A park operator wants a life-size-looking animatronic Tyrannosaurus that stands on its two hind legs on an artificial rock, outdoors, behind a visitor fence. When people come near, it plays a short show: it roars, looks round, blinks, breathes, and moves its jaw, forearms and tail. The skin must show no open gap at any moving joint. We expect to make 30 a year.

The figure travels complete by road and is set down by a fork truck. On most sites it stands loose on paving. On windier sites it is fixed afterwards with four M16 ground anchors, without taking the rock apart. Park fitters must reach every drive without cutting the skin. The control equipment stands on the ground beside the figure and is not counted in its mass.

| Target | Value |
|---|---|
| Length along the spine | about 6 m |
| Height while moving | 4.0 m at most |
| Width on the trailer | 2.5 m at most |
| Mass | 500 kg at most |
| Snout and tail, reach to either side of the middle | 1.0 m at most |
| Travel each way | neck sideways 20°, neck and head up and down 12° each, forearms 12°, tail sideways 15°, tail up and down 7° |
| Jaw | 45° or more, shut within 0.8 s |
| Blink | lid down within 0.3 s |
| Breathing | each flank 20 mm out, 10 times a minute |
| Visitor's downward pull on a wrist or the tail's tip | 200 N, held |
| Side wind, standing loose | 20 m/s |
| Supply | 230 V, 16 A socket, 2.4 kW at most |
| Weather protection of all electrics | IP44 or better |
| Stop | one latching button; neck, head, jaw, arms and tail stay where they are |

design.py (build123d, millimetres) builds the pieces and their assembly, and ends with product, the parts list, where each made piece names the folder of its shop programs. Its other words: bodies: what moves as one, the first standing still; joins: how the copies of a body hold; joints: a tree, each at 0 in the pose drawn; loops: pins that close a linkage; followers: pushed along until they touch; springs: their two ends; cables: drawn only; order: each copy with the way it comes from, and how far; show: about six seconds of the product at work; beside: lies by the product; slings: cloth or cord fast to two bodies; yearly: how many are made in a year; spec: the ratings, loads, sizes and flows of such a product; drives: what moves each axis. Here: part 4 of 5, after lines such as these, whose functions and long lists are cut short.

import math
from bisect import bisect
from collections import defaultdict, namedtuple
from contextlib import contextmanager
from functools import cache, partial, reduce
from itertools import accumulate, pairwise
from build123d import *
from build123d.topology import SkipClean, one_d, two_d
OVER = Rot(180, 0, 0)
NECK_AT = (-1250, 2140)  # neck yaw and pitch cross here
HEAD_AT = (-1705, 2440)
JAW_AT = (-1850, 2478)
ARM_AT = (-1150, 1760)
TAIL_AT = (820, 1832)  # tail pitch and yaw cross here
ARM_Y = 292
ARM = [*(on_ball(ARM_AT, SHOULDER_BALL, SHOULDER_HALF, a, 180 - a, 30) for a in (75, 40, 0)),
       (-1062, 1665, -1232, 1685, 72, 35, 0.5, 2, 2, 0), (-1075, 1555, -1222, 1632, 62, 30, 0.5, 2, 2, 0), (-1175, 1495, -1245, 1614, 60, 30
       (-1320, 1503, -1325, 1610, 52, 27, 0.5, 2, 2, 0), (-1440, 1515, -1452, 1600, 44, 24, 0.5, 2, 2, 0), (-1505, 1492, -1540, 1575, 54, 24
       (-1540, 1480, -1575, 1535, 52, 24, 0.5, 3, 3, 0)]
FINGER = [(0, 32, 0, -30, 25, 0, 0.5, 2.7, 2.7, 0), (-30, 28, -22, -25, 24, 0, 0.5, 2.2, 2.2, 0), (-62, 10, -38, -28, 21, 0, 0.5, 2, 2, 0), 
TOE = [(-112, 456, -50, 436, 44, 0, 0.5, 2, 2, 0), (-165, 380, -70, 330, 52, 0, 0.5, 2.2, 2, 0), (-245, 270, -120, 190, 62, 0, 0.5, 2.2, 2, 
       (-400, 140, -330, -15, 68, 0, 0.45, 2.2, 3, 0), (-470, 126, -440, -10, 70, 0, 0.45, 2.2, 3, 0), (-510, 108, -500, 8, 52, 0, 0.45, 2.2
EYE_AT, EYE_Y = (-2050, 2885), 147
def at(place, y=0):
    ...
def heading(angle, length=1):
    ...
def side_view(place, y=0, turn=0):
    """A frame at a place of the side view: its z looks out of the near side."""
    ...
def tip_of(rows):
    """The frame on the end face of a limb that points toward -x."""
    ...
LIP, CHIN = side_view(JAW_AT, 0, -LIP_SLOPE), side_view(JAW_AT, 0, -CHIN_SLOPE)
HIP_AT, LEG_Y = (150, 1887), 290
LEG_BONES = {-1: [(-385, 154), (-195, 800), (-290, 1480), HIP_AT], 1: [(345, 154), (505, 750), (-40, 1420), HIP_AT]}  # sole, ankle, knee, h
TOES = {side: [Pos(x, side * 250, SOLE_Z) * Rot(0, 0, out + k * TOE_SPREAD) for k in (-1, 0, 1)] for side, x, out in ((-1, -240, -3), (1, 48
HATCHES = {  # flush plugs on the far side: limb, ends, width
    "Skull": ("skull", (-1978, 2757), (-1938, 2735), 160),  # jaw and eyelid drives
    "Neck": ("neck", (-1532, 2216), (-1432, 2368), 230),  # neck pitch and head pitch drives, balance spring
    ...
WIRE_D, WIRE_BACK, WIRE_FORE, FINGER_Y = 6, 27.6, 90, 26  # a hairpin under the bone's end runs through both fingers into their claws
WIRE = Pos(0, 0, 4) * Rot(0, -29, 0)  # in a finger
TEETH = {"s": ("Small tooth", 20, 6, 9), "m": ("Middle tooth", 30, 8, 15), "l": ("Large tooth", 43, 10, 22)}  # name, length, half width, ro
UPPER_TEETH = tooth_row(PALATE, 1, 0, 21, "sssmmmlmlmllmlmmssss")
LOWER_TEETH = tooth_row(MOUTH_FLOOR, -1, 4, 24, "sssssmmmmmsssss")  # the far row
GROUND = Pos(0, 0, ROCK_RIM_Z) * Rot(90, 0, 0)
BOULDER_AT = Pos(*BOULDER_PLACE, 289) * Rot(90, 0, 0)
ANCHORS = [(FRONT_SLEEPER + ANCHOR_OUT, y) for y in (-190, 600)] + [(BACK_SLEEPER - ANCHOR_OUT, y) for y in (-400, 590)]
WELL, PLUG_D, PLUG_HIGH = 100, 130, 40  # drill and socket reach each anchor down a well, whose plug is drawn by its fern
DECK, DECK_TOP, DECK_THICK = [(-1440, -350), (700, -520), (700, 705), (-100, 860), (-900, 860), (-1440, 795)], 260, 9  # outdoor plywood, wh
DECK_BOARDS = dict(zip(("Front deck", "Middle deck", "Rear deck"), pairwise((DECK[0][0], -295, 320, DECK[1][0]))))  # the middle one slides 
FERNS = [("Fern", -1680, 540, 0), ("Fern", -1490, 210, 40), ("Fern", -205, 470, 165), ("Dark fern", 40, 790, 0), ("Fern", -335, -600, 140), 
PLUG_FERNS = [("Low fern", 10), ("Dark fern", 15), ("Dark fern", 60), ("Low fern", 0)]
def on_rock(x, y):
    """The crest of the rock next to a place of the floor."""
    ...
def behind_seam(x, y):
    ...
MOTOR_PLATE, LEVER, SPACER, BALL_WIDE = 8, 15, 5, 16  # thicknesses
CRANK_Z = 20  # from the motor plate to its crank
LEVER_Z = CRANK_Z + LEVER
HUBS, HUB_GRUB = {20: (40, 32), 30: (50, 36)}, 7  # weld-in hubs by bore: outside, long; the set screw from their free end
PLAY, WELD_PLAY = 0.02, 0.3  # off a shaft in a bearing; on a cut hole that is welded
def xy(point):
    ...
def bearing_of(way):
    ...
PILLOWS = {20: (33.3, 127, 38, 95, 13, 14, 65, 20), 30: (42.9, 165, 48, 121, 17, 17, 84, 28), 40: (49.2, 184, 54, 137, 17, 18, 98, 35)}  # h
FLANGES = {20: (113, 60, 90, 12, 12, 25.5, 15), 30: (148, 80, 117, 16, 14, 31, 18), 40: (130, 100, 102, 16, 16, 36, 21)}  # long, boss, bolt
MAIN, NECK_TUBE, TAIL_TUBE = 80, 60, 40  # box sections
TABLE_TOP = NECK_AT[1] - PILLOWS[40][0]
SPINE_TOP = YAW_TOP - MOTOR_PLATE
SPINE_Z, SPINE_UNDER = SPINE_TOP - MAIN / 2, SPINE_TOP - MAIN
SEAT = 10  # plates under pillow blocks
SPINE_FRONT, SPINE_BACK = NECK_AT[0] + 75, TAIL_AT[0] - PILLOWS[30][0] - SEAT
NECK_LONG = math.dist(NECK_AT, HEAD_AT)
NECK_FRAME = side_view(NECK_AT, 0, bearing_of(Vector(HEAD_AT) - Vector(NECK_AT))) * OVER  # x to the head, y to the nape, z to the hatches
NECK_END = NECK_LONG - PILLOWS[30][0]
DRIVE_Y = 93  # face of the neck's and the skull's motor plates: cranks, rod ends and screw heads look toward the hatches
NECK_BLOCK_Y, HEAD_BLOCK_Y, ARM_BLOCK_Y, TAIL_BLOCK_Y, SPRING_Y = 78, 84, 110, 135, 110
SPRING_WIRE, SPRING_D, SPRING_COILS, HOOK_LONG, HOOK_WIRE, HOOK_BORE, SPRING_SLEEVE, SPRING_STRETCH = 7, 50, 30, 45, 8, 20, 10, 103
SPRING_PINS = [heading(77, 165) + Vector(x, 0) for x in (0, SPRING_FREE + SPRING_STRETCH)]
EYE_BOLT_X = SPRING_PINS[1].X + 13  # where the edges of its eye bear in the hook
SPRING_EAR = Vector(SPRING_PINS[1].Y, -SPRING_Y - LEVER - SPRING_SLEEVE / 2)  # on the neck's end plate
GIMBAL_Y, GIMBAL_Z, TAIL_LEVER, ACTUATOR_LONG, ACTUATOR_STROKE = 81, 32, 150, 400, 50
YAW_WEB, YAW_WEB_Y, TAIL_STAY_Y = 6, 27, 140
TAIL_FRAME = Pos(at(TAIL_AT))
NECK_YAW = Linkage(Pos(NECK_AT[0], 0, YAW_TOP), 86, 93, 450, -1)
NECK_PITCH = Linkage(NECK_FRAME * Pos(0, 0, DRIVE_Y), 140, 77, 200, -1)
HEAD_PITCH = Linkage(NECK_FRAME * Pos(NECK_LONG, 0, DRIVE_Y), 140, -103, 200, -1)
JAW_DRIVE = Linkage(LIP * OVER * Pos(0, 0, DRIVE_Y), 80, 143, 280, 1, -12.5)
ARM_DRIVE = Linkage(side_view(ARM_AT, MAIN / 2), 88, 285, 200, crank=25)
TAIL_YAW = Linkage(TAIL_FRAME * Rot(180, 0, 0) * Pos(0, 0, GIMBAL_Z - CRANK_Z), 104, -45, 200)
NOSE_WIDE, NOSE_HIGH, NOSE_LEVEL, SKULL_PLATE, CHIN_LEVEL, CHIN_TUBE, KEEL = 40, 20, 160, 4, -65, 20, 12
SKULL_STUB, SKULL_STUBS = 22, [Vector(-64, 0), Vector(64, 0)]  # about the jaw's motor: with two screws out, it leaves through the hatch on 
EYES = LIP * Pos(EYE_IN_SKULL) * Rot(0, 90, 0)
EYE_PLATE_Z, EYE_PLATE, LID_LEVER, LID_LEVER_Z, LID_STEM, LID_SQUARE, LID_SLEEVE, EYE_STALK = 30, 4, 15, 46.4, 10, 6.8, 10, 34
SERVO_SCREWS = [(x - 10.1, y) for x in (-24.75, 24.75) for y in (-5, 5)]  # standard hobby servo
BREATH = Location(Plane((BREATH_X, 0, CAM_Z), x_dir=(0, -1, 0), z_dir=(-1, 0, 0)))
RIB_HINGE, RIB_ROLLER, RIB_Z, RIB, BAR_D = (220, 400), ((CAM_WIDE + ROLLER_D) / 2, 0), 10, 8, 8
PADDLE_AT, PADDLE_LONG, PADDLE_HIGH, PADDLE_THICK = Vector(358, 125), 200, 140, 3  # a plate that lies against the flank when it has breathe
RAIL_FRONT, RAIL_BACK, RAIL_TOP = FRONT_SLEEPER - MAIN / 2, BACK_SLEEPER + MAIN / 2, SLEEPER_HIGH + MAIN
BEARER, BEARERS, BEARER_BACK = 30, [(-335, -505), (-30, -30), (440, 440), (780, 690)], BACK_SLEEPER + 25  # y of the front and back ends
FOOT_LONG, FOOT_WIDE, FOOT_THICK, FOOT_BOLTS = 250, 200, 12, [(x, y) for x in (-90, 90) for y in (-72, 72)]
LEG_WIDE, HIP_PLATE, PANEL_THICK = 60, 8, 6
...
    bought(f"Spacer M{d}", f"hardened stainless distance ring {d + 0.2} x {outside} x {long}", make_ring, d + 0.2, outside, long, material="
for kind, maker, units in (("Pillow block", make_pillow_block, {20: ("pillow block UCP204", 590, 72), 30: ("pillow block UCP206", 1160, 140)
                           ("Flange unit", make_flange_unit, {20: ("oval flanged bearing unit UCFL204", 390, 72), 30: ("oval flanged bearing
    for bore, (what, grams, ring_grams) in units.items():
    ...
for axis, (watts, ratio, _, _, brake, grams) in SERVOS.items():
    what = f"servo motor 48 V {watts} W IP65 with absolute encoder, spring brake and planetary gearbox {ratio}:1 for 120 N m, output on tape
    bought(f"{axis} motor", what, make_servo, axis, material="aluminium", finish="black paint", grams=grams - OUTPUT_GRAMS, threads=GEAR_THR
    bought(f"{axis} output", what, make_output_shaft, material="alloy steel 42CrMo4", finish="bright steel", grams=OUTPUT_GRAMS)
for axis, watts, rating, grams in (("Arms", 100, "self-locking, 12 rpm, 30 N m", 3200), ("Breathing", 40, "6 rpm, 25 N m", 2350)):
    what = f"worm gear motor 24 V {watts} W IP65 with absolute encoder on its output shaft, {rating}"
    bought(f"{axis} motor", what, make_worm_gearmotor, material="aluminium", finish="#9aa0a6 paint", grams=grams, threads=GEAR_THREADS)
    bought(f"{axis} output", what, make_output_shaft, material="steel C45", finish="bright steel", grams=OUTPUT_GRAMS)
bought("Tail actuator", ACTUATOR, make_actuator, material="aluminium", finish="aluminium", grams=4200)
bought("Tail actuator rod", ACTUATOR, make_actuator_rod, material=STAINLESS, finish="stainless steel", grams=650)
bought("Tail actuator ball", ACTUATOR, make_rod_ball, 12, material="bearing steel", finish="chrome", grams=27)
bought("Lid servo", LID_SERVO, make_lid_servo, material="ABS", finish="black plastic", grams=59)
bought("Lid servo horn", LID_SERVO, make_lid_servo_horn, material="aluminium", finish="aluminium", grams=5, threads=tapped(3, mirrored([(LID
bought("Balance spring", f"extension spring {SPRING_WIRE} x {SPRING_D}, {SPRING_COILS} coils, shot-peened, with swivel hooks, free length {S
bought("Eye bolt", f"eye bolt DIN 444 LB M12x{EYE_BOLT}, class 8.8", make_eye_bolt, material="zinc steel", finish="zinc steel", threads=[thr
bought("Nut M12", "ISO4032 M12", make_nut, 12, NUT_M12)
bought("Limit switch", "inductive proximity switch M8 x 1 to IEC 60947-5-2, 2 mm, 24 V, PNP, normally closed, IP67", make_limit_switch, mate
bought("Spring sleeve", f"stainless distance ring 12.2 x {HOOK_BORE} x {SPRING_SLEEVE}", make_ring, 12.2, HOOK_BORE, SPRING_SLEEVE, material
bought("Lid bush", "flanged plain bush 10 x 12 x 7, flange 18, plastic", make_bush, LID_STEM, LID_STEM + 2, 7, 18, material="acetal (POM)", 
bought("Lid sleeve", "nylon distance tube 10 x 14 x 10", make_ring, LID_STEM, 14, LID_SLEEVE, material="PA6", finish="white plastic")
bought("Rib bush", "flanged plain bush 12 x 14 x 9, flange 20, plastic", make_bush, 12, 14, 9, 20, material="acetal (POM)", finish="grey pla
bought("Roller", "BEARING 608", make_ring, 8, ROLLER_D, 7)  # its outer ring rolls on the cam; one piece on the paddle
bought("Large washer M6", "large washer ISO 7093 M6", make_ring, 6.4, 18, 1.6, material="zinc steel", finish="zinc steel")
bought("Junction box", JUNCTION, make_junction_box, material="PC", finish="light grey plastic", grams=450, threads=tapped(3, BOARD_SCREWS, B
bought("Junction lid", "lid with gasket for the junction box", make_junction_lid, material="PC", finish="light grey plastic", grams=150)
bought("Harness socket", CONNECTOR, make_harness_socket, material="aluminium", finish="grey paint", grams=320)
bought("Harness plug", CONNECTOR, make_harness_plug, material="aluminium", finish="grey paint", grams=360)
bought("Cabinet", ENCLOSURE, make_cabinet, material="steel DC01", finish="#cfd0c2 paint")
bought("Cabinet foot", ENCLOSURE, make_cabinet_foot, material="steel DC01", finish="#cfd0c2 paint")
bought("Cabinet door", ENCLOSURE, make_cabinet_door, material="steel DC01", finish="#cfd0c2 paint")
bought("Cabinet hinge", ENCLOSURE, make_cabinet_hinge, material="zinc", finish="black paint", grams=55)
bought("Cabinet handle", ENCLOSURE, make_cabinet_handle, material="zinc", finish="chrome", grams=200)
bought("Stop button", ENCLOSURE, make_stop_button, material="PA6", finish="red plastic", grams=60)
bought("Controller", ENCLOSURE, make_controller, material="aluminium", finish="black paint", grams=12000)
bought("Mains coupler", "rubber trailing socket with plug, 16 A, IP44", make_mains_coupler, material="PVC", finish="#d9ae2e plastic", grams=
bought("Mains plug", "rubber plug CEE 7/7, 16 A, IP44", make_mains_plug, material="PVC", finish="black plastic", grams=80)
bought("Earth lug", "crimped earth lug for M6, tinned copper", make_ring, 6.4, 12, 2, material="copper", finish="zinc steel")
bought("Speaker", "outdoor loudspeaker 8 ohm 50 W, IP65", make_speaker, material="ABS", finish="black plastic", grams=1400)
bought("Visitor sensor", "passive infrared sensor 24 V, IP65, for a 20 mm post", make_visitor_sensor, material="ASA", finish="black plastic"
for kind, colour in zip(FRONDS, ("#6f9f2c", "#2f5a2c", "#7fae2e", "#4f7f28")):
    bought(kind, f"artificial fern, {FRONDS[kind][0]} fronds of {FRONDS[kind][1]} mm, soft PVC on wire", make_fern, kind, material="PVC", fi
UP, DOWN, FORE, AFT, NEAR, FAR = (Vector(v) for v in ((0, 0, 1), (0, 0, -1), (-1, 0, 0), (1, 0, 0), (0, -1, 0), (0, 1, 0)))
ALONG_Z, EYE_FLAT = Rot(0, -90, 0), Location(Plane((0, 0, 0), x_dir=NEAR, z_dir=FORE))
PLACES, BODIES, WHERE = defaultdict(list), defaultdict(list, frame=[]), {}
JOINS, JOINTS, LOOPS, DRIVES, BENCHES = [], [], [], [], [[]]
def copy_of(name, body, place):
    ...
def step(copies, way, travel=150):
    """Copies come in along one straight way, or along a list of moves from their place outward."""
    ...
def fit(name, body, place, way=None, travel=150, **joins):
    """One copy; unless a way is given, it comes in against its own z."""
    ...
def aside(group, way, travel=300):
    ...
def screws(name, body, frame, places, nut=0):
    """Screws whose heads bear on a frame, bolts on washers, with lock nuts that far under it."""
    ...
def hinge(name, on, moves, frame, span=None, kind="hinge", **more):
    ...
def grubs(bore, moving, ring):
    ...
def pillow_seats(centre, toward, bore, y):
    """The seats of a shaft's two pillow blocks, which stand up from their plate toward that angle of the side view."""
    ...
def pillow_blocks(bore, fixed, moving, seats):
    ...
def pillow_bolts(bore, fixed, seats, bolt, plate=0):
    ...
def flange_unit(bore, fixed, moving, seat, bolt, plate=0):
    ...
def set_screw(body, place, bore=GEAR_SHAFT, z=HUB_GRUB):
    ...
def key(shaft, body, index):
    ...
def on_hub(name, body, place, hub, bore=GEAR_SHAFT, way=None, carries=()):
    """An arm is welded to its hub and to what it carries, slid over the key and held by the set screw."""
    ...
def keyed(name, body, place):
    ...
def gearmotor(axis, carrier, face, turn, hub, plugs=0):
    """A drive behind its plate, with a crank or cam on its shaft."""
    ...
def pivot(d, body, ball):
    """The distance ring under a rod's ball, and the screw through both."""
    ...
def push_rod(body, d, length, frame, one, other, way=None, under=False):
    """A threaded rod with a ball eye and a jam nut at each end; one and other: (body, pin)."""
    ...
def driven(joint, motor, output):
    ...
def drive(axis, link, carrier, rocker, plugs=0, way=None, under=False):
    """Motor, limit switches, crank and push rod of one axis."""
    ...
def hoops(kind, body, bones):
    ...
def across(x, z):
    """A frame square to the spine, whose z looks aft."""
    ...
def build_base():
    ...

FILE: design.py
def build_skeleton():
    with aside("skeleton", UP):
        spine = fit("Spine", "frame", Pos(SPINE_FRONT, 0, SPINE_Z))
        bulkhead = fit("Breathing bulkhead", "frame", BREATH * Pos(0, 0, -MOTOR_PLATE), travel=700, weld=spine)
        for x, y in mirrored([RIB_HINGE]):
            fit("Paddle pin", "frame", BREATH * Pos(x, y, 1 - MOTOR_PLATE), weld=bulkhead)
        beam = fit("Hip beam", "frame", Pos(HIP_AT[0], -TUBES["Hip beam"][1] / 2, SPINE_UNDER - MAIN / 2) * Rot(0, 0, 90), DOWN, weld=spine)
        for side in SIDES:
            fit("Gusset", "frame", Pos(HIP_AT[0], 0, SPINE_UNDER) * Rot(0, 0, 90 * side) * Rot(90, 0, 0) * Pos(MAIN / 2, 0, -4), UP, weld=[spine, beam])
            fit("Gusset", "frame", Pos(HIP_AT[0], 0, SPINE_UNDER) * Rot(0, 0, 90 + 90 * side) * Rot(-90, 0, 0) * Pos(MAIN / 2, 0, -4), DOWN, weld=[spine, beam])
        upper = fit("Yaw plate", "frame", Pos(NECK_AT[0], 0, SPINE_TOP), weld=spine)
        webs = [fit("Yaw web", "frame", side_view((NECK_AT[0], SPINE_UNDER), side * YAW_WEB_Y + YAW_WEB / 2), DOWN, weld=upper) for side in SIDES]
        fit("Lower yaw plate", "frame", Pos(NECK_AT[0], 0, SPINE_UNDER) * OVER, weld=[spine, *webs])
        fit("Arm hanger", "frame", across(ARM_AT[0] + PILLOWS[20][0], ARM_AT[1]), DOWN, weld=spine)
        fit("Arm motor plate", "frame", ARM_DRIVE.frame * Pos(0, 0, -MOTOR_PLATE), FAR, weld=spine)
        fit("Tail arch", "frame", across(SPINE_BACK, TAIL_AT[1]), weld=spine)
        fit("Actuator lug", "frame", side_view(TAIL_AT, -MAIN / 2) * Pos(-ACTUATOR_LONG, -TAIL_LEVER), weld=spine)
        fit("Box plate", "frame", BOX_AT * Pos(0, 0, -4), weld=spine)
        hoops("Trunk", "frame", [spine] * 5)
        for (name, (y, other)), clear in zip(CABLE_STAYS.items(), (DOWN * 10 + FAR * 85, UP * 20)):
            fit(name, "frame", side_view((0, 0), y), [clear, FORE * 1600], weld=[upper, other])
        for side, which in SIDES.items():
            fit("Tail stay", "frame", Pos(at(TAIL_STAY[0], side * TAIL_STAY_Y)) * Rot(0, -STAY_SLOPE, 0), [FAR * side * 50, AFT * 700], weld=[beam, "Tail arch-1"])
            hip = fit("Hip plate", "frame", Pos(at(HIP_AT, side * TUBES["Hip beam"][1] / 2)) * Rot(-90 * side, 0, 0), weld=beam)
            with aside(f"{which.lower()} leg", FAR * side):
                last = fit("Foot plate", "frame", Pos(LEG_BONES[side][0][0], side * LEG_Y, RAIL_TOP + FOOT_THICK))
                for bone in ("foot", "shin", "thigh"):
                    last = fit(f"{which} {bone} tube", "frame", TUBE_PLACES[f"{which} {bone} tube"], UP, weld=last)
                hoops(f"{which} leg", "frame", [f"{which} shin tube-1"] * 2)
            JOINS.append([last, hip, "weld"])
    for side in SIDES:
        screws("Bolt M16x45", "frame", Pos(LEG_BONES[side][0][0], side * LEG_Y, RAIL_TOP + 2 * FOOT_THICK), FOOT_BOLTS, 2 * FOOT_THICK)


def build_neck():
    rings = [flange_unit(40, "frame", "yoke", seat, "Bolt M14x45", MOTOR_PLATE) for seat in (NECK_YAW.frame, Pos(NECK_AT[0], 0, SPINE_UNDER - MOTOR_PLATE) * OVER)]
    with aside("yoke", UP):
        table = fit("Yoke table", "yoke", Pos(NECK_AT[0], 0, TABLE_TOP - LEVER))
        fit("Yaw shaft", "yoke", NECK_YAW.frame * Pos(0, 0, RING_TOP[40] - YAW_JOURNAL), DOWN, weld=table)
        fit("Pitch horn", "yoke", side_view(NECK_AT, DRIVE_Y + LEVER_Z), FAR, weld=table)
        fit("Spring horn", "yoke", side_view(NECK_AT, -SPRING_Y), weld=table)
    for ring in rings:
        grubs(40, "yoke", ring)
    hinge("neck yaw", "frame", "yoke", NECK_YAW.frame * Pos(0, 0, FLANGES[40][6]), [-25, 25])
    drive("Neck yaw", NECK_YAW, "frame", "yoke", way=FAR, under=True)

    seats = pillow_seats(NECK_AT, 90, 40, NECK_BLOCK_Y)
    with aside("neck", [UP * 10, NECK_FRAME.x_axis.direction * 400]):
        beam = fit("Neck beam", "neck", NECK_FRAME * Pos(30, 0, 0))
        cheeks = [fit("Neck cheek", "neck", NECK_FRAME * flip * Pos(0, 0, NECK_TUBE / 2), weld=beam) for flip in (Pos(), OVER)]
        fit("Neck shaft", "neck", NECK_FRAME * Pos(0, 0, 0.5 - SPRING_Y), travel=250, weld=cheeks)
        stub = fit("Neck stub", "neck", NECK_FRAME * Pos(NECK_LONG / 2, 0, NECK_TUBE / 2) * ALONG_Z, FAR, weld=beam)
        fit("Neck motor plate", "neck", NECK_PITCH.frame * Pos(0, 0, -MOTOR_PLATE), weld=stub)
        end = fit("Neck end plate", "neck", NECK_FRAME * Location(Plane.YZ.offset(NECK_END - SEAT)), weld=beam)
        hoops("Neck", "neck", [beam] * 2)
        pillow_blocks(40, "yoke", "neck", seats)
    pillow_bolts(40, "yoke", seats, "Bolt M14x35")
    hinge("neck pitch", "yoke", "neck", side_view(NECK_AT), [-15, 15])
    drive("Neck pitch", NECK_PITCH, "neck", "yoke", 180, [NECK_FRAME.x_axis.direction * 130, FAR * 250])
    for name, z in (("Spring sleeve", 0), ("Washer M12", SPRING_SLEEVE), ("Cap screw M12x25", SPRING_SLEEVE + WASHERS[12][2])):
        fit(name, "yoke", SPRING_PLANE * Pos(SPRING_PINS[0]) * OVER * Pos(0, 0, z - SPRING_SLEEVE / 2), travel=27)
    pull = SPRING_PLANE * Pos(0, SPRING_EAR.X) * Rot(0, 90, 0)
    with aside("tensioner", -pull.z_axis.direction):
        fit("Eye bolt", "neck", pull * Pos(0, 0, EYE_BOLT_X) * OVER)
        fit("Jam nut M12", "neck", pull * Pos(0, 0, NECK_END - SEAT) * OVER, pull.z_axis.direction)
    for name, z in (("Washer M12", 0), ("Nut M12", WASHERS[12][2])):
        fit(name, "neck", pull * Pos(0, 0, NECK_END + z))
    fit("Balance spring", "neck", SPRING_PLANE * Pos(SPRING_PINS[0]), NECK_FRAME.y_axis.direction, 30)


def build_eyes():
    back = EYES * Pos(0, 0, EYE_PLATE_Z + EYE_PLATE)
    step([copy_of("Lid servo", "head", back), copy_of("Lid servo horn", "lid horn", back * Rot(0, 0, 120))], EYES.z_axis.direction, 30)
    screws("Cap screw M4x8", "head", back * Pos(0, 0, 2.5), SERVO_SCREWS)
    hinge("lid horn", "head", "lid horn", back)
    for side, which in SIDES.items():
        eye, lid = EYES * Pos(side * EYE_Y, 0, 0), f"{which.lower()} lid"
        fit("Lid bush", "head", eye * Pos(0, 0, EYE_PLATE_Z) * OVER, travel=10, press="Eye bridge-1")
        shell, ball = copy_of("Eyelid", lid, eye * Rot(0, 0, 90 - 15 * side)), copy_of("Eyeball", "head", eye * Rot(0, 0, 90 - 70 * side))
        step([shell, ball], -EYES.z_axis.direction, 40)
        JOINS.append([ball, "Eye bridge-1", "glue"])
        fit("Lid sleeve", lid, eye * Pos(0, 0, LID_LEVER_Z - LID_SLEEVE), travel=20)
        fit("Lid lever", lid, eye * Pos(0, 0, LID_LEVER_Z) * Rot(0, 0, 270 + 30 * side), travel=10, glue=shell)
        hinge("eyelids" if side > 0 else lid, "head", lid, eye * Pos(0, 0, EYE_PLATE_Z) * OVER, [0, 60] if side > 0 else None)
        push_rod(f"{lid} rod", 3, 122, EYES * Pos(0, 0, LID_LEVER_Z + EYE_PLATE + 5), ("lid horn", heading(300, side * LID_LEVER)), (lid, Vector(side * EYE_Y, 0) + heading(270 + 30 * side, LID_LEVER)))
    driven("eyelids", "Lid servo", "Lid servo horn")


def build_head():
    seats = pillow_seats(HEAD_AT, bearing_of(Vector(HEAD_AT) - Vector(NECK_AT)), 30, HEAD_BLOCK_Y)
    head_shaft, jaw_shaft = NECK_FRAME * Pos(NECK_LONG, 0, -SPRING_Y) * Rot(0, 0, HEAD_PITCH.angle), LIP * OVER * Pos(0, 0, -JAW_SHAFT_BACK)
    hinge("head pitch", "neck", "head", side_view(HEAD_AT), [-15, 15])
    hinge("jaw", "head", "jaw", LIP, [-40, 15])
    with aside("head", NECK_FRAME.x_axis.direction):
        nose = fit("Nose tube", "head", LIP * Pos(-850, NOSE_LEVEL, 0) * Rot(90, 0, 0))
        plates = [fit("Skull plate", "head", LIP * Pos(0, 0, z), way, weld=nose) for z, way in ((NOSE_WIDE / 2, NEAR), (-NOSE_WIDE / 2 - SKULL_PLATE, FAR))]
        fit("Head shaft", "head", head_shaft, travel=250, weld=plates)
        for stub in SKULL_STUBS:
            fit("Skull stub", "head", JAW_DRIVE.frame * Pos(JAW_DRIVE.centre + stub) * Pos(0, 0, -MOTOR_PLATE - STUB_LONG), weld=plates)
        fit("Eye bridge", "head", EYES * Pos(0, 0, EYE_PLATE_Z), EYES.y_axis.direction, weld=nose)
        for side, plate in zip(SIDES, plates):
            fit("Throat stay", "head", side_view(JAW_AT, side * (NOSE_WIDE / 2 + SKULL_PLATE + BAR_D / 2), 196) * Pos(44, 0, 0), FAR * side, weld=plate)
        hoops("Skull", "head", [nose] * 2)
        with aside("jaw", -CHIN.x_axis.direction):
            hub = fit("Hub 20", "jaw", CHIN * OVER * Pos(0, 0, KEEL_HUB_Y - HUBS[20][1] / 2) * Rot(0, 0, 180))
            keel = fit("Jaw keel", "jaw", CHIN * Pos(0, 0, -KEEL / 2), weld=hub)
            chin = fit("Chin tube", "jaw", CHIN * Pos(-850, CHIN_LEVEL, 0), DOWN, weld=keel)
            hoops("Jaw", "jaw", [chin] * 2)
        with aside("jaw shaft", FAR):
            fit("Jaw shaft", "jaw", jaw_shaft)
            key("Jaw shaft", "jaw", 0)
        set_screw("jaw", WHERE[hub])
        for flip in (Pos(), OVER):
            grubs(20, "jaw", flange_unit(20, "head", "jaw", LIP * flip * Pos(0, 0, NOSE_WIDE / 2 + SKULL_PLATE) * Rot(0, 0, 90), "Bolt M10x30", SKULL_PLATE))
        key("Jaw shaft", "jaw", 1)
        keyed("Jaw lever", "jaw", JAW_DRIVE.frame * Pos(0, 0, CRANK_Z) * Rot(0, 0, JAW_DRIVE.angle))
        build_eyes()
        fit("Jaw motor plate", "head", JAW_DRIVE.frame * Pos(0, 0, -MOTOR_PLATE))
        screws("Cap screw M12x25", "head", JAW_DRIVE.frame * Pos(JAW_DRIVE.centre), map(xy, SKULL_STUBS))
        drive("Jaw", JAW_DRIVE, "head", "jaw")
        pillow_blocks(30, "neck", "head", seats)
    pillow_bolts(30, "neck", seats, "Bolt M14x45", SEAT)
    key("Head shaft", "head", 0)
    on_hub("Head lever", "head", HEAD_PITCH.frame * Pos(0, 0, CRANK_Z) * Rot(0, 0, HEAD_PITCH.angle), head_shaft * Pos(0, 0, SPRING_Y + HEAD_HUB_Y + HUBS[30][1] / 2) * OVER, 30)
    drive("Head pitch", HEAD_PITCH, "neck", "head", 180, [NECK_FRAME.x_axis.direction * 170, FAR * 150])


def build_arms():
    seats, shaft = pillow_seats(ARM_AT, 180, 20, ARM_BLOCK_Y), side_view(ARM_AT, ARM_SHAFT)
    with aside("arms", FORE):
        fit("Arm shaft", "arms", shaft)
        fit("Arm lever", "arms", ARM_DRIVE.frame * Pos(0, 0, CRANK_Z) * Rot(0, 0, ARM_DRIVE.angle), travel=400, weld="Arm shaft-1")
        pillow_blocks(20, "frame", "arms", seats)
    pillow_bolts(20, "frame", seats, "Bolt M10x30")
    hinge("arms", "frame", "arms", side_view(ARM_AT), [-15, 15])
    drive("Arms", ARM_DRIVE, "frame", "arms")


def build_breathing():
    for side, which in SIDES.items():
        body, flip = f"{which.lower()} paddle", Rot(0, 90 + 90 * side, 0)
        rib, pin = BREATH * Pos(0, 0, RIB_Z + RIB / 2) * flip * Pos(0, 0, -RIB / 2), BREATH * Pos(-side * RIB_HINGE[0], RIB_HINGE[1], RIB_Z + RIB)
        with aside(body, FORE, 30):
            plate = fit("Breathing rib", body, rib)
            fit("Paddle", body, rib * Pos(PADDLE_AT) * Pos(0, 0, RIB / 2) * Rot(0, 90, 0), FAR * side, weld=plate)
            fit("Rib bush", body, pin, press=plate)
        for name, z in (("Large washer M6", 0), ("Cap screw M6x8", 1.6)):
            fit(name, "frame", pin * Pos(0, 0, 1 + PIN_PLAY + z), travel=15)
        hinge(body, "frame", body, pin * flip, [0, 5.2])
    gearmotor("Breathing", "frame", BREATH, 0, "Breathing cam")
    for side, which in SIDES.items():
        for name, z in (("Washer M8", 0), ("Roller", 1.6), ("Cap screw M8x20", 8.6)):
            fit(name, f"{which.lower()} paddle", BREATH * Pos(-side * RIB_ROLLER[0], 0, RIB_Z + RIB + z), travel=40)
    driven("breathing crank", "Breathing motor", "Breathing output")

def build_tail():
    seats = pillow_seats(TAIL_AT, 0, 30, TAIL_BLOCK_Y)
    line = side_view(TAIL_AT, SPACER + BALL_WIDE / 2 - GIMBAL_Y) * Pos(0, -TAIL_LEVER)
    back, front = line * Pos(-ACTUATOR_LONG, 0), line * Rot(0, 180, 0)
    step([copy_of("Tail actuator", "actuator", back), copy_of("Tail actuator rod", "actuator rod", front),
          copy_of("Tail actuator ball", "frame", back * EYE_FLAT), copy_of("Tail actuator ball", "gimbal", front * EYE_FLAT)], AFT, 600)
    with aside("tail", AFT):
        plates = [fit("Gimbal bottom", "gimbal", TAIL_FRAME * OVER * Pos(0, 0, GIMBAL_Z))]
        sides = [fit("Gimbal lever", "gimbal", side_view(TAIL_AT, -GIMBAL_Y), weld=plates), fit("Gimbal side", "gimbal", side_view(TAIL_AT, GIMBAL_Y + LEVER), FAR, weld=plates)]
        fit("Gimbal top", "gimbal", TAIL_FRAME * Pos(0, 0, GIMBAL_Z), weld=sides)
        for side, plate in zip(SIDES, sides):
            fit("Tail trunnion", "gimbal", TAIL_FRAME * Rot(-90 * side, 0, 0) * Pos(0, 0, GIMBAL_Y + 2), weld=plate)
        with aside("tail frame", AFT):
            root = fit("Tail root tube", "tail", TUBE_PLACES["Tail root tube"])
            cheeks = [fit("Tail root plate", "tail", TAIL_FRAME * flip * Pos(0, 0, TAIL_TUBE / 2), weld=root) for flip in (Pos(), OVER)]
            fit("Tail hub", "tail", TAIL_FRAME * Pos(0, 0, -HUB_HALF), weld=cheeks)
            middle = fit("Tail middle tube", "tail", TUBE_PLACES["Tail middle tube"], AFT, weld=root)
            fit("Tail tip rod", "tail", TIP_PLACE, UP, weld=middle)
            fit("Tail motor plate", "tail", TAIL_YAW.frame * Pos(0, 0, -MOTOR_PLATE), NEAR, weld=root)
            hoops("Tail", "tail", [root] * 3 + [middle] * 2)
        rings = [flange_unit(30, "gimbal", "tail", TAIL_FRAME * flip * Pos(0, 0, GIMBAL_Z + LEVER) * Rot(0, 0, 90), "Bolt M14x35") for flip in (Pos(), OVER)]
        fit("Tail kingpin", "tail", TAIL_FRAME * Pos(0, 0, GIMBAL_Z + LEVER + RING_TOP[30] - TAIL_JOURNAL), travel=200)
        for ring, side in zip(rings, SIDES):
            grubs(30, "tail", ring)
            fit("Set screw M8x8", "tail", TAIL_FRAME * Rot(90 * side, 0, 0) * Pos(0, 0, 15 - PLAY / 2 + 8), travel=12)
        pillow_blocks(30, "frame", "gimbal", seats)
    pillow_bolts(30, "frame", seats, "Bolt M14x45", SEAT)
    hinge("tail pitch", "frame", "gimbal", side_view(TAIL_AT), [-8, 8])
    hinge("tail yaw", "gimbal", "tail", rings[0], [-20, 20])
    drive("Tail yaw", TAIL_YAW, "tail", "gimbal", 180)

    pivot(12, "frame", back)
    pivot(12, "gimbal", front)
    hinge("actuator", "frame", "actuator", back)
    hinge("actuator rod", "actuator", "actuator rod", back * Pos(250, 0) * Rot(0, 90, 0), [-ACTUATOR_STROKE / 2, ACTUATOR_STROKE / 2], "slide")
    LOOPS.append({"between": ["actuator rod", "gimbal"], "at": list(front.position), "axis": list(NEAR)})
    driven("tail pitch", "Tail actuator", "Tail actuator rod")


def build_electrics():
    fit("Junction box", "frame", BOX_AT, travel=80)
    screws("Cap screw M4x8", "frame", BOX_AT * Pos(0, 0, 4), BOX_SCREWS)
    fit("Junction board", "frame", BOX_AT * Pos(0, 0, BOARD_Z), travel=80)
    screws("Cap screw M3x8", "frame", BOX_AT * Pos(0, 0, BOARD_Z + BOARD[2]), BOARD_SCREWS)
    fit("Junction lid", "frame", BOX_AT * Pos(0, 0, BOX_SIZE[2]), travel=40)
    screws("Cap screw M4x16", "frame", BOX_AT * Pos(0, 0, BOX_SIZE[2] + BOX_LID), LID_SCREWS)
    for x in SOCKETS_X:
        fit("Harness socket", "frame", PANEL * Pos(x, 0, PANEL_THICK))
        screws("Cap screw M4x10", "frame", PANEL * Pos(x, 0, PANEL_THICK + 4), SOCKET_SCREWS)
    for x, turn in zip(SOCKETS_X, (0, 180)):
        fit("Harness plug", "frame", PANEL * Pos(x, 0, PANEL_THICK + SOCKET_HIGH) * Rot(0, 0, turn), travel=20)
    fit("Earth lug", "frame", PANEL * Pos(EARTH_AT) * OVER, travel=30)  # on a spot that is masked against paint
    fit("Cap screw M6x8", "frame", PANEL * Pos(*EARTH_AT, -2) * OVER, travel=30)
    fit("Speaker", "frame", SPEAKER_AT)
    screws("Cap screw M6x12", "frame", SPEAKER_AT * Pos(0, 0, 6), SPEAKER_SCREWS)
    with aside("sensor post", UP):
        foot = fit("Post foot", "frame", POST_AT)
        tube = fit("Post tube", "frame", POST_AT * Pos(0, 0, POST_FOOT) * ALONG_Z, UP, weld=foot)
        sensor = fit("Visitor sensor", "frame", POST_AT * Pos(0, 0, POST_FOOT + POST_HIGH - 15), glue=tube)
        fit("Sensor hood", "frame", WHERE[sensor] * Pos(0, 0, SENSOR_HIGH), glue=sensor)


def build_cabinet():
    axis = CABINET_AT * Pos(DOOR_AXIS)
    door = axis * Rot(0, 0, -DOOR_AJAR)
    corners = [CABINET_AT * Pos(i * CABINET[0], j * CABINET[1]) * Rot(0, 0, 90 * k) for k, (i, j) in enumerate(((0, 0), (1, 0), (1, 1), (0, 1)))]
    step([copy_of("Cabinet", "frame", CABINET_AT), *(copy_of("Cabinet foot", "frame", corner) for corner in corners),
          copy_of("Controller", "frame", CONTROLLER_AT), copy_of("Stop button", "frame", CABINET_AT * STOP_AT),
          *(copy_of("Cabinet hinge", "frame", axis * Pos(0, 0, z)) for z in HINGES_Z), copy_of("Cabinet door", "cabinet door", door),
          copy_of("Cabinet handle", "cabinet door", door * side_view(HANDLE_AT, -HINGE_D / 2))], UP)
    hinge("cabinet door", "frame", "cabinet door", axis * Pos(0, 0, HINGES_Z[1]) * OVER, [-DOOR_AJAR, 64], holds_by="hand")  # where the cabinet stands, its door opens as far as the rock
    fit("Mains coupler", "frame", COUPLER_AT)
    fit("Mains plug", "frame", MAINS_PLUG_AT)


def halves(part, body, onto, more=((), ())):
    """The two sides of a limb's hide, glued to its ribs and to each other."""
    left = fit(f"Left {part}", body, Pos(), NEAR, 600, glue=[*onto, *more[0]])
    return [left, fit(f"Right {part}", body, Pos(), FAR, 600, glue=[*onto, *more[1], *[left] * (part != "gullet")])]


def ribs(kind):
    return [f"{name}-1" for name in HOOPS if name.startswith(kind)]


def build_hide():
    decks = [fit(name, "frame", Pos(0, 0, DECK_TOP - DECK_THICK), way, 300, glue=[f"Rock bearer-{k + 1}" for k in range(len(BEARERS))])
             for name, way in zip(DECK_BOARDS, ([UP * 10, FORE * 1200], [UP * 10, FAR * 1500], [UP * 10, AFT * 400]))]
    rock = [fit(name, "frame", GROUND, [UP * 230 + way * 70, way * 2400], glue=boards) for name, way, boards in (("Front rock", FORE, decks), ("Rear rock", AFT, decks[1:]))]
    neck = halves("neck hide", "neck", ribs("Neck"))
    tail = halves("tail hide", "tail", ribs("Tail"))
    halves("nape skin", "neck", [], [(hide, f"{which} skull hide-1", f"{which} throat-1") for hide, which in zip(neck, SIDES.values())])
    gullet = halves("gullet", "head", [], (["Throat stay-1"], ["Throat stay-2"]))
    halves("throat", "head", [], ([gullet[0]], [gullet[1]]))
    for gum, frame, body, way, teeth, hide in (("Mouth floor", CHIN, "jaw", 1, LOWER_TEETH, "Jaw"), ("Palate", LIP, "head", -1, UPPER_TEETH, "Skull")):
        sides = halves(f"{hide.lower()} hide", body, ribs(hide))
        copy = fit(gum, body, frame, frame.y_axis.direction * way, glue=sides)
        for place, kind in teeth:
            fit(TEETH[kind][0], body, frame * place, travel=30, glue=copy)
    fit("Tongue", "jaw", CHIN, CHIN.y_axis.direction, 60, glue="Mouth floor-1")
    for side in SIDES:
        fit("Cheek web", "head", Pos(at(JAW_AT, side * 214)) * Rot(-10 * side, 0, 13 * side), FAR * side, glue=["Palate-1", "Mouth floor-1"])
    trunk = halves("trunk hide", "frame", ribs("Trunk"))  # each is slit below its hip opening to pass the thigh, and glued shut; drawn whole
    halves("neck skin", "neck", [], list(zip(neck, trunk)))
    halves("tail skin", "tail", [], list(zip(tail, trunk)))
    for (side, which), flank in zip(SIDES.items(), trunk):
        shoulder, bone, pivot_at = Pos(0, side * ARM_Y, 0), f"Arm bone-{1 + (side > 0)}", side_view(ARM_AT, side * ARM_Y)
        inner = fit(f"{which} inner arm", "arms", shoulder, FAR * side, glue=[bone, "Arm shaft-1"])
        key("Arm shaft", "arms", side > 0)
        on_hub("Arm bone", "arms", pivot_at, pivot_at * Pos(0, 0, -HUBS[20][1] / 2) * Rot(0, 0, 270), way=FAR * side, carries=[("Finger wire", wire := shoulder * tip_of(ARM) * WIRE)])
        outer = fit(f"{which} outer arm", "arms", shoulder, FAR * side, glue=[bone, inner])
        fit(f"{which} shoulder skin", "frame", Pos(), FAR * side, glue=[flank, outer])
        for way, half in ((-side, inner), (side, outer)):
            knuckle, core = shoulder * tip_of(ARM) * Pos(0, FINGER_Y * way, 0), f"Finger wire-{1 + (side > 0)}"
            finger = fit("Finger", "arms", knuckle, -wire.x_axis.direction, glue=[half, core])
            fit("Finger claw", "arms", knuckle * tip_of(FINGER), -wire.x_axis.direction, glue=[finger, core])
        inner = fit(f"{which} inner leg", "frame", Pos(), NEAR * side, glue=[*ribs(f"{which} leg"), flank])
        outer = fit(f"{which} outer leg", "frame", Pos(), FAR * side, 500, glue=[*ribs(f"{which} leg"), flank, inner])
        for k, place in enumerate(TOES[side]):
            toe = fit("Toe", "frame", place, (UP * 0.3 - place.x_axis.direction).normalized(), glue=[outer if k == 1 - side else inner, rock[behind_seam(*xy((place * tip_of(TOE)).position))]])
            fit("Toe claw", "frame", place * tip_of(TOE), (UP * 0.5 - place.x_axis.direction).normalized(), glue=toe)
    for which, (limb, *_) in HATCHES.items():
        host = rock[1] if limb == "rock" else f"Right {limb} hide-1"
        fit(f"{which} hatch", next(body for body in BODIES if host in BODIES[body]), WHERE[host], WHERE[host].y_axis.direction, press=host)
    fit("Boulder", "frame", BOULDER_AT, UP, glue=rock[0])
    for kind, x, y, turn in FERNS:
        fit(kind, "frame", Pos(on_rock(x, y)) * Rot(0, 0, turn), travel=60, glue=rock[behind_seam(x, y)])
    for (x, y), (kind, turn) in zip(ANCHORS, PLUG_FERNS):
        plug = fit("Anchor plug", "frame", Pos(x, y, DECK_TOP), press=rock[behind_seam(x, y)])
        fit(kind, "frame", WHERE[plug] * Pos(0, 0, PLUG_HIGH) * Rot(0, 0, turn), travel=60, glue=plug)


SPRING_PLANE = NECK_FRAME * Pos(0, 0, SPRING_EAR.Y)
build_base()
build_skeleton()
build_neck()
build_head()
build_arms()
build_breathing()
build_tail()
build_electrics()
build_hide()
build_cabinet()


@cache
def solid_of(name):
    return MAKERS[name]().solid()


def copies(name):
    return [Solid(solid_of(name).wrapped.Moved(place.wrapped)) for place in PLACES[name]]


# ---------------------------------------------------------------- the harness: under the rock, up the right leg, along the spine
CABLES, FREE, PINS_Z = [], None, PANEL_THICK - 20


def run(body, frame, *points):
    return [(body, (frame * Pos(point)).position) for point in points]


def fixed(*points):
    return run("frame", Pos(), *points)


def beside(corners, offset):
    """The same run for one cable of a bundle."""
    moved, ways = [(corners[0][0], corners[0][1] + offset)], [(b - a).normalized() for (_, a), (_, b) in zip(corners, corners[1:])]
    for (body, point), way, on in zip(corners[1:], ways, ways[1:] + ways[-1:]):
        offset -= way * (offset.dot(way + on) / way.dot(way + on))
        moved.append((body, point + offset))
    return moved


def cable(d, finish, corners):
    """A free corner is the crown of a slack loop over a joint. Elsewhere the cable is tied to the nearest tube, hoop or stay; the ties aren't drawn"""
    ways = [(b - a).normalized() for (_, a), (_, b) in zip(corners, corners[1:])]
    through = [(*corners[0], ways[0])]
    for (body, point), way, on in zip(corners[1:], ways, ways[1:]):
        back = 3.3 * d * math.tan(math.radians(way.get_angle(on) / 2)) + 2
        through += [(body, point - way * back, way), (body, point + on * back, on)] * (body is not FREE)
    CABLES.append({"d": d, "finish": finish, "through": [[body, list(point), list(way)] for body, point, way in (*through, (*corners[-1], ways[-1]))]})


def into(body, socket, straight):
    return run(body, socket, (0, 0, straight), (0, 0, 0))


LEG_RUN = fixed((600, 110, 145), (450, 110, 190), (418, 275, 190), (484, 270, 430), (579, 277, 765), (38, 287, 1431), (137, 285, 1680), (137, 100, 1700))
SPINE_RUN = [*fixed((-270, 0, 2090), (-1060, 0, 2090)), *run(FREE, Pos(), (-1080, 0, 2420)), *run("neck", NECK_FRAME, (80, 120, 0))]
NAPE_RUN = [*SPINE_RUN, *run("neck", NECK_FRAME, (190, 180, 0), (330, 180, 0))]
HEAD_RUN = [*NAPE_RUN[:-1], *run("neck", NECK_FRAME, (460, 170, 0)), *run(FREE, LIP, (130, 350, 30)), *run("head", LIP, (-20, 125, 75))]
UP_FORWARD, BELLY_RUN = fixed((-130, 100, 1760), (-240, 110, 2090)), fixed((-130, 100, 1700), (-400, 100, 1700))
TAIL_LOOP = [*fixed((700, 85, 2000)), *run(FREE, Pos(), (780, 20, 2190)), *run("tail", Pos(), (895, -70, 2010))]
TAIL_RUN = [*fixed((300, 100, 1780)), *TAIL_LOOP]
ROUTES = {  # to each servo: the body that carries it, and the way from the pelvis
    "Neck yaw": ("frame", [*BELLY_RUN, *fixed((-620, 104, 1720))]),
    "Neck pitch": ("neck", [*UP_FORWARD, *SPINE_RUN, *run("neck", NECK_FRAME, (100, 70, -165))]),
    "Jaw": ("head", [*UP_FORWARD, *HEAD_RUN]),
    "Head pitch": ("neck", [*UP_FORWARD, *SPINE_RUN, *run("neck", NECK_FRAME, (100, 40, -110), (170, -80, -142))]),
    "Tail yaw": ("tail", TAIL_RUN)}
SLOTS = (Vector(0, 10 * (k % 4) - 15, 10 * (k // 4) - 15) for k in range(16))


def from_base(d, finish, socket, route, end):
    slot = next(SLOTS)
    pin = PANEL * Pos(SOCKETS_X[socket] + 2.4 * slot.Y + slot.Z % 20 - 10, math.copysign(6, slot.Z), PINS_Z) * OVER
    cable(d, finish, [*into("frame", pin, 30)[::-1], *beside(LEG_RUN + route, slot), *end])


def on_board(plug, shift=0):
    return into("frame", BOX_AT * Pos(BOARD_PLUGS[plug][0] + shift, BOARD_PLUGS[plug][1], BOARD_Z + BOARD[2] + 9), 30)


for axis, (carrier, route) in ROUTES.items():
    for socket, (plug, d, finish) in enumerate(zip(servo_plugs(axis), (8, 6), ("orange plastic", "green plastic"))):
        from_base(d, finish, socket, route, into(carrier, WHERE[f"{axis} motor-1"] * plug, 45))
from_base(7, "black rubber", 0, BELLY_RUN, into("frame", WHERE["Arms motor-1"] * Pos(WORM_LEAD) * Rot(0, 90, 0), 60))
from_base(7, "black rubber", 0, BELLY_RUN, [*fixed((-440, -215, 1730)), *into("frame", WHERE["Breathing motor-1"] * Pos(WORM_LEAD) * Rot(0, 90, 0), 45)])
from_base(7, "black rubber", 0, fixed((300, 40, 1620), (560, 60, 1620)), [*run(FREE, Pos(), (720, 40, 1620)), *run("actuator", Pos(), (650, -68, 1624), (580, -68, 1624))])
from_base(6, "grey plastic", 1, fixed((270, 100, 1780), (280, 100, 2053)), [*run("frame", BOX_AT, (150, BACK_GLANDS[1], GLAND_Z)), *on_board("Control")])

SIGNAL_RUN, THIN_SLOTS = fixed((-20, 0, 2090)), (Vector(0, 3.5 * (k % 3 - 1), 3.5 * (k // 3 - 1) + SPINE_TOP + 4 + GLAND_Z - 2090) for k in range(9))
SWITCH_LEADS = [  # the shared way from the box, and each lead's own corners
    (fixed((-640, 0, 2090)), fixed((-710, 70, 2030), (-715, 50, 1965), (-850, 50, 1965))), (fixed((-640, 0, 2090)), fixed((-705, 90, 2030), (-710, 107, 1965))),
    (SPINE_RUN, run("neck", NECK_FRAME, (135, 110, 5))), (NAPE_RUN, []),
    (HEAD_RUN, run("head", LIP, (-100, 130, 60), (-100, 130, -45))), (HEAD_RUN, run("head", LIP, (-165, 150, 55), (-190, 270, 50), (-220, 270, -45))),
    (NAPE_RUN, run("neck", NECK_FRAME, (375, 50, 46))), (NAPE_RUN, run("neck", NECK_FRAME, (330, 50, -45), (269, -74, -45))),
    (HEAD_RUN, run("head", LIP, (-165, 150, 48), (-205, 275, 42), (-300, 275, -60)))]
for k, (shared, own) in enumerate(SWITCH_LEADS):
    plug = [*ROUTES][k // 2] if k < 8 else "Eyelids"
    end = into(ROUTES[plug][0], WHERE[f"Limit switch-{k + 1}"] * Pos(0, 0, 14), 25) if k < 8 else into("head", WHERE["Lid servo-1"] * Pos(10.1, 0, -20) * Rot(0, 90, 0), 25)
    cable(3, "black rubber", [*on_board(plug, 4 * (k % 2) - 2)[::-1], *beside(SIGNAL_RUN + shared[len(shared) > 1:], next(THIN_SLOTS)), *own, *run("head", LIP, (-325, 292, -45), (-360, 290, -38)) * (k == 8), *end])
for k, own in enumerate(([(960, -20, 1900)], [(970, -125, 1900), (1060, -125, 1890)])):
    way = [*run("frame", BOX_AT, (75, BACK_GLANDS[0], GLAND_Z), (150, BACK_GLANDS[0], GLAND_Z)), *fixed((290, 0, 2020), (700, 0, 2020)), *run(FREE, Pos(), (790, 0, 2150)), *run("tail", Pos(), (890, -30, 1950))]
    cable(3, "black rubber", [*on_board("Tail yaw", 4 * k - 2)[::-1], *beside(way, Vector(0, 4 * k - 2, 0)), *run("tail", Pos(), *own), *into("tail", WHERE[f"Limit switch-{k + 9}"] * Pos(0, 0, 14), 25)])
cable(6, "black rubber", [*into("frame", PANEL * Pos(SOCKETS_X[0] - 48, -10, PINS_Z) * OVER, 50)[::-1], *fixed((570, 0, 100)), *into("frame", SPEAKER_AT * Pos(-40, -65, 45) * Rot(90, 0, 0), 110)])
cable(5, "#9bb52a plastic", [*into("frame", PANEL * Pos(SOCKETS_X[0] + 48, -10, PINS_Z) * OVER, 35)[::-1], *into("frame", PANEL * Pos(*EARTH_AT, -8) * OVER, 43)])


def to_cabinet(gland, start, *places):
    """A cable that lies on the floor, and rises through its gland to the controller."""
    x, y, d = CABINET_GLANDS[gland]
    cable(d, "black rubber", [*start, *fixed(*((*place, d / 2) for place in places)), *run("frame", CABINET_AT, (x, y, d / 2), (x, y, CONTROLLER_Z - CONTROLLER[1] / 2))])


to_cabinet("power", into("frame", WHERE["Harness plug-1"] * HOOD_GLAND, 50)[::-1], (865, 430), (1150, 520), (1420, 100), (1420, -520), (1270, -690), (1250, -860))
to_cabinet("signal", into("frame", WHERE["Harness plug-2"] * HOOD_GLAND, 40)[::-1], (900, -230), (1380, -330), (1390, -515), (1245, -680), (1220, -910))
to_cabinet("mains", run("frame", COUPLER_AT, *((COUPLER_LONG + x, 0, COUPLER_HIGH / 2) for x in (0, 30))), (570, -1160), (640, -1190), (720, -1125), (830, -965), (970, -815), (1130, -770), (1170, -1020))
to_cabinet("sensor", [*run("frame", POST_AT, (POST_D / 2 + 5, 0, POST_FOOT + POST_HIGH - 15), (POST_D / 2 + 5, 0, 25)),
                      *fixed(*((x, y, 2) for x, y in ((-930, -1090), (-835, -1080), (-700, -1045), (-775, -1130), (-750, -1195), (-555, -1190), (-515, -1255), (-310, -1305), (-105, -1360))), (60, -1335, 12))],
           (250, -1390), (430, -1455), (520, -1620), (780, -1680), (900, -1540), (760, -1480), (640, -1560), (560, -1470), (600, -1385), (760, -1400), (1020, -1470), (1010, -1320), (855, -1185), (920, -1000), (1150, -1100))
cable(4, "black rubber", run("frame", CABINET_AT * STOP_AT, (0, 0, -STOP_DEEP), (0, 0, -120), (0, STOP_AT.position.Z - CONTROLLER_Z - CONTROLLER[1] / 2, -120)))
MAINS_LEAD = CABINET_GLANDS["mains"][2]
cable(MAINS_LEAD, "black rubber", [*run("frame", COUPLER_AT, *((x, 0, COUPLER_HIGH / 2) for x in (0, -30))), *fixed(*((x, y, MAINS_LEAD / 2) for x, y in ((230, -955), (150, -975), (75, -1100), (50, -1265), (65, -1365), (-40, -1500)))),
                                   *run("frame", MAINS_PLUG_AT, (-120, 0, MAINS_LEAD / 2), *((x, 0, MAINS_PLUG_D / 2) for x in (-30, 0)))])


if __name__ == "__main__":
    assembly = Compound(children=[
        *copies("Base rail"),  # Base rail
        *copies("Base end"),  # Base end
        *copies("Sleeper cap"),  # Sleeper cap
        *copies("Foot plate"),  # Foot plate
        *copies("Anchor tab"),  # Anchor tab
        *copies("Rock post"),  # Rock post
        *copies("Rock bearer"),  # Rock bearer
        *copies("Speaker plate"),  # Speaker plate
        *copies("Panel stub"),  # Panel stub
        *copies("Connector panel"),  # Connector panel
        *copies("Spine"),  # Spine
        *copies("Breathing bulkhead"),  # Breathing bulkhead
        *copies("Paddle pin"),  # Paddle pin
        *copies("Hip beam"),  # Hip beam
        *copies("Gusset"),  # Gusset
        *copies("Yaw plate"),  # Yaw plate
        *copies("Yaw web"),  # Yaw web
        *copies("Lower yaw plate"),  # Lower yaw plate
        *copies("Arm hanger"),  # Arm hanger
        *copies("Arm motor plate"),  # Arm motor plate
        *copies("Tail arch"),  # Tail arch
        *copies("Actuator lug"),  # Actuator lug
        *copies("Box plate"),  # Box plate
        *copies("Trunk hoop 1"),  # Trunk hoop 1
        *copies("Trunk hoop 2"),  # Trunk hoop 2
        *copies("Trunk hoop 3"),  # Trunk hoop 3
        *copies("Trunk hoop 4"),  # Trunk hoop 4
        *copies("Trunk hoop 5"),  # Trunk hoop 5
        *copies("Trunk stringer"),  # Trunk stringer
        *copies("Belly cable stay"),  # Belly cable stay
        *copies("Spine cable stay"),  # Spine cable stay
        *copies("Tail stay"),  # Tail stay
        *copies("Hip plate"),  # Hip plate
        *copies("Left foot tube"),  # Left foot tube
        *copies("Left shin tube"),  # Left shin tube
        *copies("Left thigh tube"),  # Left thigh tube
        *copies("Left leg hoop 1"),  # Left leg hoop 1
        *copies("Left leg hoop 2"),  # Left leg hoop 2
        *copies("Right foot tube"),  # Right foot tube
        *copies("Right shin tube"),  # Right shin tube
        *copies("Right thigh tube"),  # Right thigh tube
        *copies("Right leg hoop 1"),  # Right leg hoop 1
        *copies("Right leg hoop 2"),  # Right leg hoop 2
        *copies("Washer M16"),  # Washer M16
        *copies("Bolt M16x45"),  # Bolt M16x45
        *copies("Lock nut M16"),  # Lock nut M16
        *copies("Flange unit 40"),  # Flange unit 40
        *copies("Flange unit 40 ring"),  # Flange unit 40 ring
        *copies("Washer M14"),  # Washer M14
        *copies("Bolt M14x45"),  # Bolt M14x45
        *copies("Lock nut M14"),  # Lock nut M14
        *copies("Yoke table"),  # Yoke table
        *copies("Yaw shaft"),  # Yaw shaft
        *copies("Pitch horn"),  # Pitch horn
        *copies("Spring horn"),  # Spring horn
        *copies("Set screw M8x8"),  # Set screw M8x8
        *copies("Neck yaw motor"),  # Neck yaw motor
        *copies("Neck yaw output"),  # Neck yaw output
        *copies("Cap screw M6x16"),  # Cap screw M6x16
        *copies("Crank"),  # Crank
        *copies("Hub 20"),  # Hub 20
        *copies("Set screw M6x10"),  # Set screw M6x10
        *copies("Limit switch"),  # Limit switch
        *copies("Push rod M12x390"),  # Push rod M12x390
        *copies("Jam nut M12"),  # Jam nut M12
        *copies("Rod end M12"),  # Rod end M12
        *copies("Rod ball M12"),  # Rod ball M12
        *copies("Spacer M12"),  # Spacer M12
        *copies("Cap screw M12x35"),  # Cap screw M12x35
        *copies("Neck beam"),  # Neck beam
        *copies("Neck cheek"),  # Neck cheek
        *copies("Neck shaft"),  # Neck shaft
        *copies("Neck stub"),  # Neck stub
        *copies("Neck motor plate"),  # Neck motor plate
        *copies("Neck end plate"),  # Neck end plate
        *copies("Neck hoop 1"),  # Neck hoop 1
        *copies("Neck hoop 2"),  # Neck hoop 2
        *copies("Neck stringer"),  # Neck stringer
        *copies("Pillow block 40"),  # Pillow block 40
        *copies("Pillow block 40 ring"),  # Pillow block 40 ring
        *copies("Bolt M14x35"),  # Bolt M14x35
        *copies("Neck pitch motor"),  # Neck pitch motor
        *copies("Neck pitch output"),  # Neck pitch output
        *copies("Push rod M12x140"),  # Push rod M12x140
        *copies("Balance spring"),  # Balance spring
        *copies("Spring sleeve"),  # Spring sleeve
        *copies("Washer M12"),  # Washer M12
        *copies("Cap screw M12x25"),  # Cap screw M12x25
        *copies("Eye bolt"),  # Eye bolt
        *copies("Nut M12"),  # Nut M12
        *copies("Nose tube"),  # Nose tube
        *copies("Skull plate"),  # Skull plate
        *copies("Head shaft"),  # Head shaft
        *copies("Skull stub"),  # Skull stub
        *copies("Jaw motor plate"),  # Jaw motor plate
        *copies("Eye bridge"),  # Eye bridge
        *copies("Throat stay"),  # Throat stay
        *copies("Skull hoop 1"),  # Skull hoop 1
        *copies("Skull hoop 2"),  # Skull hoop 2
        *copies("Jaw keel"),  # Jaw keel
        *copies("Chin tube"),  # Chin tube
        *copies("Jaw hoop 1"),  # Jaw hoop 1
        *copies("Jaw hoop 2"),  # Jaw hoop 2
        *copies("Jaw shaft"),  # Jaw shaft
        *copies("Key 20"),  # Key 20
        *copies("Flange unit 20"),  # Flange unit 20
        *copies("Flange unit 20 ring"),  # Flange unit 20 ring
        *copies("Lock nut M10"),  # Lock nut M10
        *copies("Washer M10"),  # Washer M10
        *copies("Bolt M10x30"),  # Bolt M10x30
        *copies("Set screw M6x6"),  # Set screw M6x6
        *copies("Jaw lever"),  # Jaw lever
        *copies("Lid servo"),  # Lid servo
        *copies("Lid servo horn"),  # Lid servo horn
        *copies("Cap screw M4x8"),  # Cap screw M4x8
        *copies("Lid bush"),  # Lid bush
        *copies("Eyelid"),  # Eyelid
        *copies("Eyeball"),  # Eyeball
        *copies("Lid sleeve"),  # Lid sleeve
        *copies("Lid lever"),  # Lid lever
        *copies("Push rod M3x122"),  # Push rod M3x122
        *copies("Jam nut M3"),  # Jam nut M3
        *copies("Rod end M3"),  # Rod end M3
        *copies("Rod ball M3"),  # Rod ball M3
        *copies("Spacer M3"),  # Spacer M3
        *copies("Cap screw M3x12"),  # Cap screw M3x12
        *copies("Jaw motor"),  # Jaw motor
        *copies("Jaw output"),  # Jaw output
        *copies("Push rod M12x220"),  # Push rod M12x220
        *copies("Pillow block 30"),  # Pillow block 30
        *copies("Pillow block 30 ring"),  # Pillow block 30 ring
        *copies("Key 30"),  # Key 30
        *copies("Head lever"),  # Head lever
        *copies("Hub 30"),  # Hub 30
        *copies("Head pitch motor"),  # Head pitch motor
        *copies("Head pitch output"),  # Head pitch output
        *copies("Arm shaft"),  # Arm shaft
        *copies("Arm lever"),  # Arm lever
        *copies("Pillow block 20"),  # Pillow block 20

        *copies("Pillow block 20 ring"),  # Pillow block 20 ring
        *copies("Arms motor"),  # Arms motor
        *copies("Arms output"),  # Arms output
        *copies("Short crank"),  # Short crank
        *copies("Breathing rib"),  # Breathing rib
        *copies("Paddle"),  # Paddle
        *copies("Rib bush"),  # Rib bush
        *copies("Large washer M6"),  # Large washer M6
        *copies("Cap screw M6x8"),  # Cap screw M6x8
        *copies("Breathing motor"),  # Breathing motor
        *copies("Breathing output"),  # Breathing output
        *copies("Breathing cam"),  # Breathing cam
        *copies("Washer M8"),  # Washer M8
        *copies("Roller"),  # Roller
        *copies("Cap screw M8x20"),  # Cap screw M8x20
        *copies("Tail actuator"),  # Tail actuator
        *copies("Tail actuator rod"),  # Tail actuator rod
        *copies("Tail actuator ball"),  # Tail actuator ball
        *copies("Gimbal bottom"),  # Gimbal bottom
        *copies("Gimbal lever"),  # Gimbal lever
        *copies("Gimbal side"),  # Gimbal side
        *copies("Gimbal top"),  # Gimbal top
        *copies("Tail trunnion"),  # Tail trunnion
        *copies("Tail root tube"),  # Tail root tube
        *copies("Tail root plate"),  # Tail root plate
        *copies("Tail hub"),  # Tail hub
        *copies("Tail middle tube"),  # Tail middle tube
        *copies("Tail tip rod"),  # Tail tip rod
        *copies("Tail motor plate"),  # Tail motor plate
        *copies("Tail hoop 1"),  # Tail hoop 1
        *copies("Tail hoop 2"),  # Tail hoop 2
        *copies("Tail hoop 3"),  # Tail hoop 3
        *copies("Tail hoop 4"),  # Tail hoop 4
        *copies("Tail hoop 5"),  # Tail hoop 5
        *copies("Tail stringer"),  # Tail stringer
        *copies("Flange unit 30"),  # Flange unit 30
        *copies("Flange unit 30 ring"),  # Flange unit 30 ring
        *copies("Tail kingpin"),  # Tail kingpin
        *copies("Tail yaw motor"),  # Tail yaw motor
        *copies("Tail yaw output"),  # Tail yaw output
        *copies("Junction box"),  # Junction box
        *copies("Junction board"),  # Junction board
        *copies("Cap screw M3x8"),  # Cap screw M3x8
        *copies("Junction lid"),  # Junction lid
        *copies("Cap screw M4x16"),  # Cap screw M4x16
        *copies("Harness socket"),  # Harness socket
        *copies("Cap screw M4x10"),  # Cap screw M4x10
        *copies("Harness plug"),  # Harness plug
        *copies("Earth lug"),  # Earth lug
        *copies("Speaker"),  # Speaker
        *copies("Cap screw M6x12"),  # Cap screw M6x12
        *copies("Post foot"),  # Post foot
        *copies("Post tube"),  # Post tube
        *copies("Visitor sensor"),  # Visitor sensor
        *copies("Sensor hood"),  # Sensor hood
        *copies("Front deck"),  # Front deck
        *copies("Middle deck"),  # Middle deck
        *copies("Rear deck"),  # Rear deck
        *copies("Front rock"),  # Front rock
        *copies("Rear rock"),  # Rear rock
        *copies("Left neck hide"),  # Left neck hide
        *copies("Right neck hide"),  # Right neck hide
        *copies("Left tail hide"),  # Left tail hide
        *copies("Right tail hide"),  # Right tail hide
        *copies("Left gullet"),  # Left gullet
        *copies("Right gullet"),  # Right gullet
        *copies("Left throat"),  # Left throat
        *copies("Right throat"),  # Right throat
        *copies("Left jaw hide"),  # Left jaw hide
        *copies("Right jaw hide"),  # Right jaw hide
        *copies("Mouth floor"),  # Mouth floor
        *copies("Small tooth"),  # Small tooth
        *copies("Middle tooth"),  # Middle tooth
        *copies("Left skull hide"),  # Left skull hide
        *copies("Right skull hide"),  # Right skull hide
        *copies("Palate"),  # Palate
        *copies("Large tooth"),  # Large tooth
        *copies("Tongue"),  # Tongue
        *copies("Cheek web"),  # Cheek web
        *copies("Left trunk hide"),  # Left trunk hide
        *copies("Right trunk hide"),  # Right trunk hide
        *copies("Left nape skin"),  # Left nape skin
        *copies("Right nape skin"),  # Right nape skin
        *copies("Left neck skin"),  # Left neck skin
        *copies("Right neck skin"),  # Right neck skin
        *copies("Left tail skin"),  # Left tail skin
        *copies("Right tail skin"),  # Right tail skin
        *copies("Left shoulder skin"),  # Left shoulder skin
        *copies("Right shoulder skin"),  # Right shoulder skin
        *copies("Left inner arm"),  # Left inner arm
        *copies("Arm bone"),  # Arm bone
        *copies("Finger wire"),  # Finger wire
        *copies("Left outer arm"),  # Left outer arm
        *copies("Finger"),  # Finger
        *copies("Finger claw"),  # Finger claw
        *copies("Left inner leg"),  # Left inner leg
        *copies("Left outer leg"),  # Left outer leg
        *copies("Toe"),  # Toe
        *copies("Toe claw"),  # Toe claw
        *copies("Right inner arm"),  # Right inner arm
        *copies("Right outer arm"),  # Right outer arm
        *copies("Right inner leg"),  # Right inner leg
        *copies("Right outer leg"),  # Right outer leg
        *copies("Skull hatch"),  # Skull hatch
        *copies("Neck hatch"),  # Neck hatch
        *copies("Flank hatch"),  # Flank hatch
        *copies("Back hatch"),  # Back hatch
        *copies("Belly hatch"),  # Belly hatch
        *copies("Tail hatch"),  # Tail hatch
        *copies("Rock hatch"),  # Rock hatch
        *copies("Boulder"),  # Boulder
        *copies("Anchor plug"),  # Anchor plug
        *copies("Fern"),  # Fern
        *copies("Low fern"),  # Low fern
        *copies("Dark fern"),  # Dark fern
        *copies("Tall fern"),  # Tall fern
        *copies("Cabinet"),  # Cabinet
        *copies("Cabinet foot"),  # Cabinet foot
        *copies("Cabinet hinge"),  # Cabinet hinge
        *copies("Cabinet door"),  # Cabinet door
        *copies("Cabinet handle"),  # Cabinet handle
        *copies("Stop button"),  # Stop button
        *copies("Controller"),  # Controller
        *copies("Mains coupler"),  # Mains coupler
        *copies("Mains plug"),  # Mains plug
    ])

product = {
    "name": "Animatronic Tyrannosaurus, 6 m",
    "yearly": 30,
    "pieces": PIECES,
    "bodies": BODIES,
    "joins": JOINS,  # welds are MIG fillets; glue is contact adhesive on foam, RTV silicone through the knit, under the toes and over every seam, polyurethane under the deck, epoxy between hard pieces
    "joints": JOINTS,
    "loops": LOOPS,
    "drives": DRIVES,
    "followers": [{"joint": f"{which.lower()} paddle", "between": [f"Roller-{k}", "Breathing cam-1"], "toward": -1} for k, which in enumerate(SIDES.values(), 1)],
    "springs": [{"copy": "Balance spring-1", "from": ["yoke", list((SPRING_PLANE * Pos(SPRING_PINS[0])).position)], "to": ["neck", list((SPRING_PLANE * Pos(SPRING_PINS[1])).position)]}],
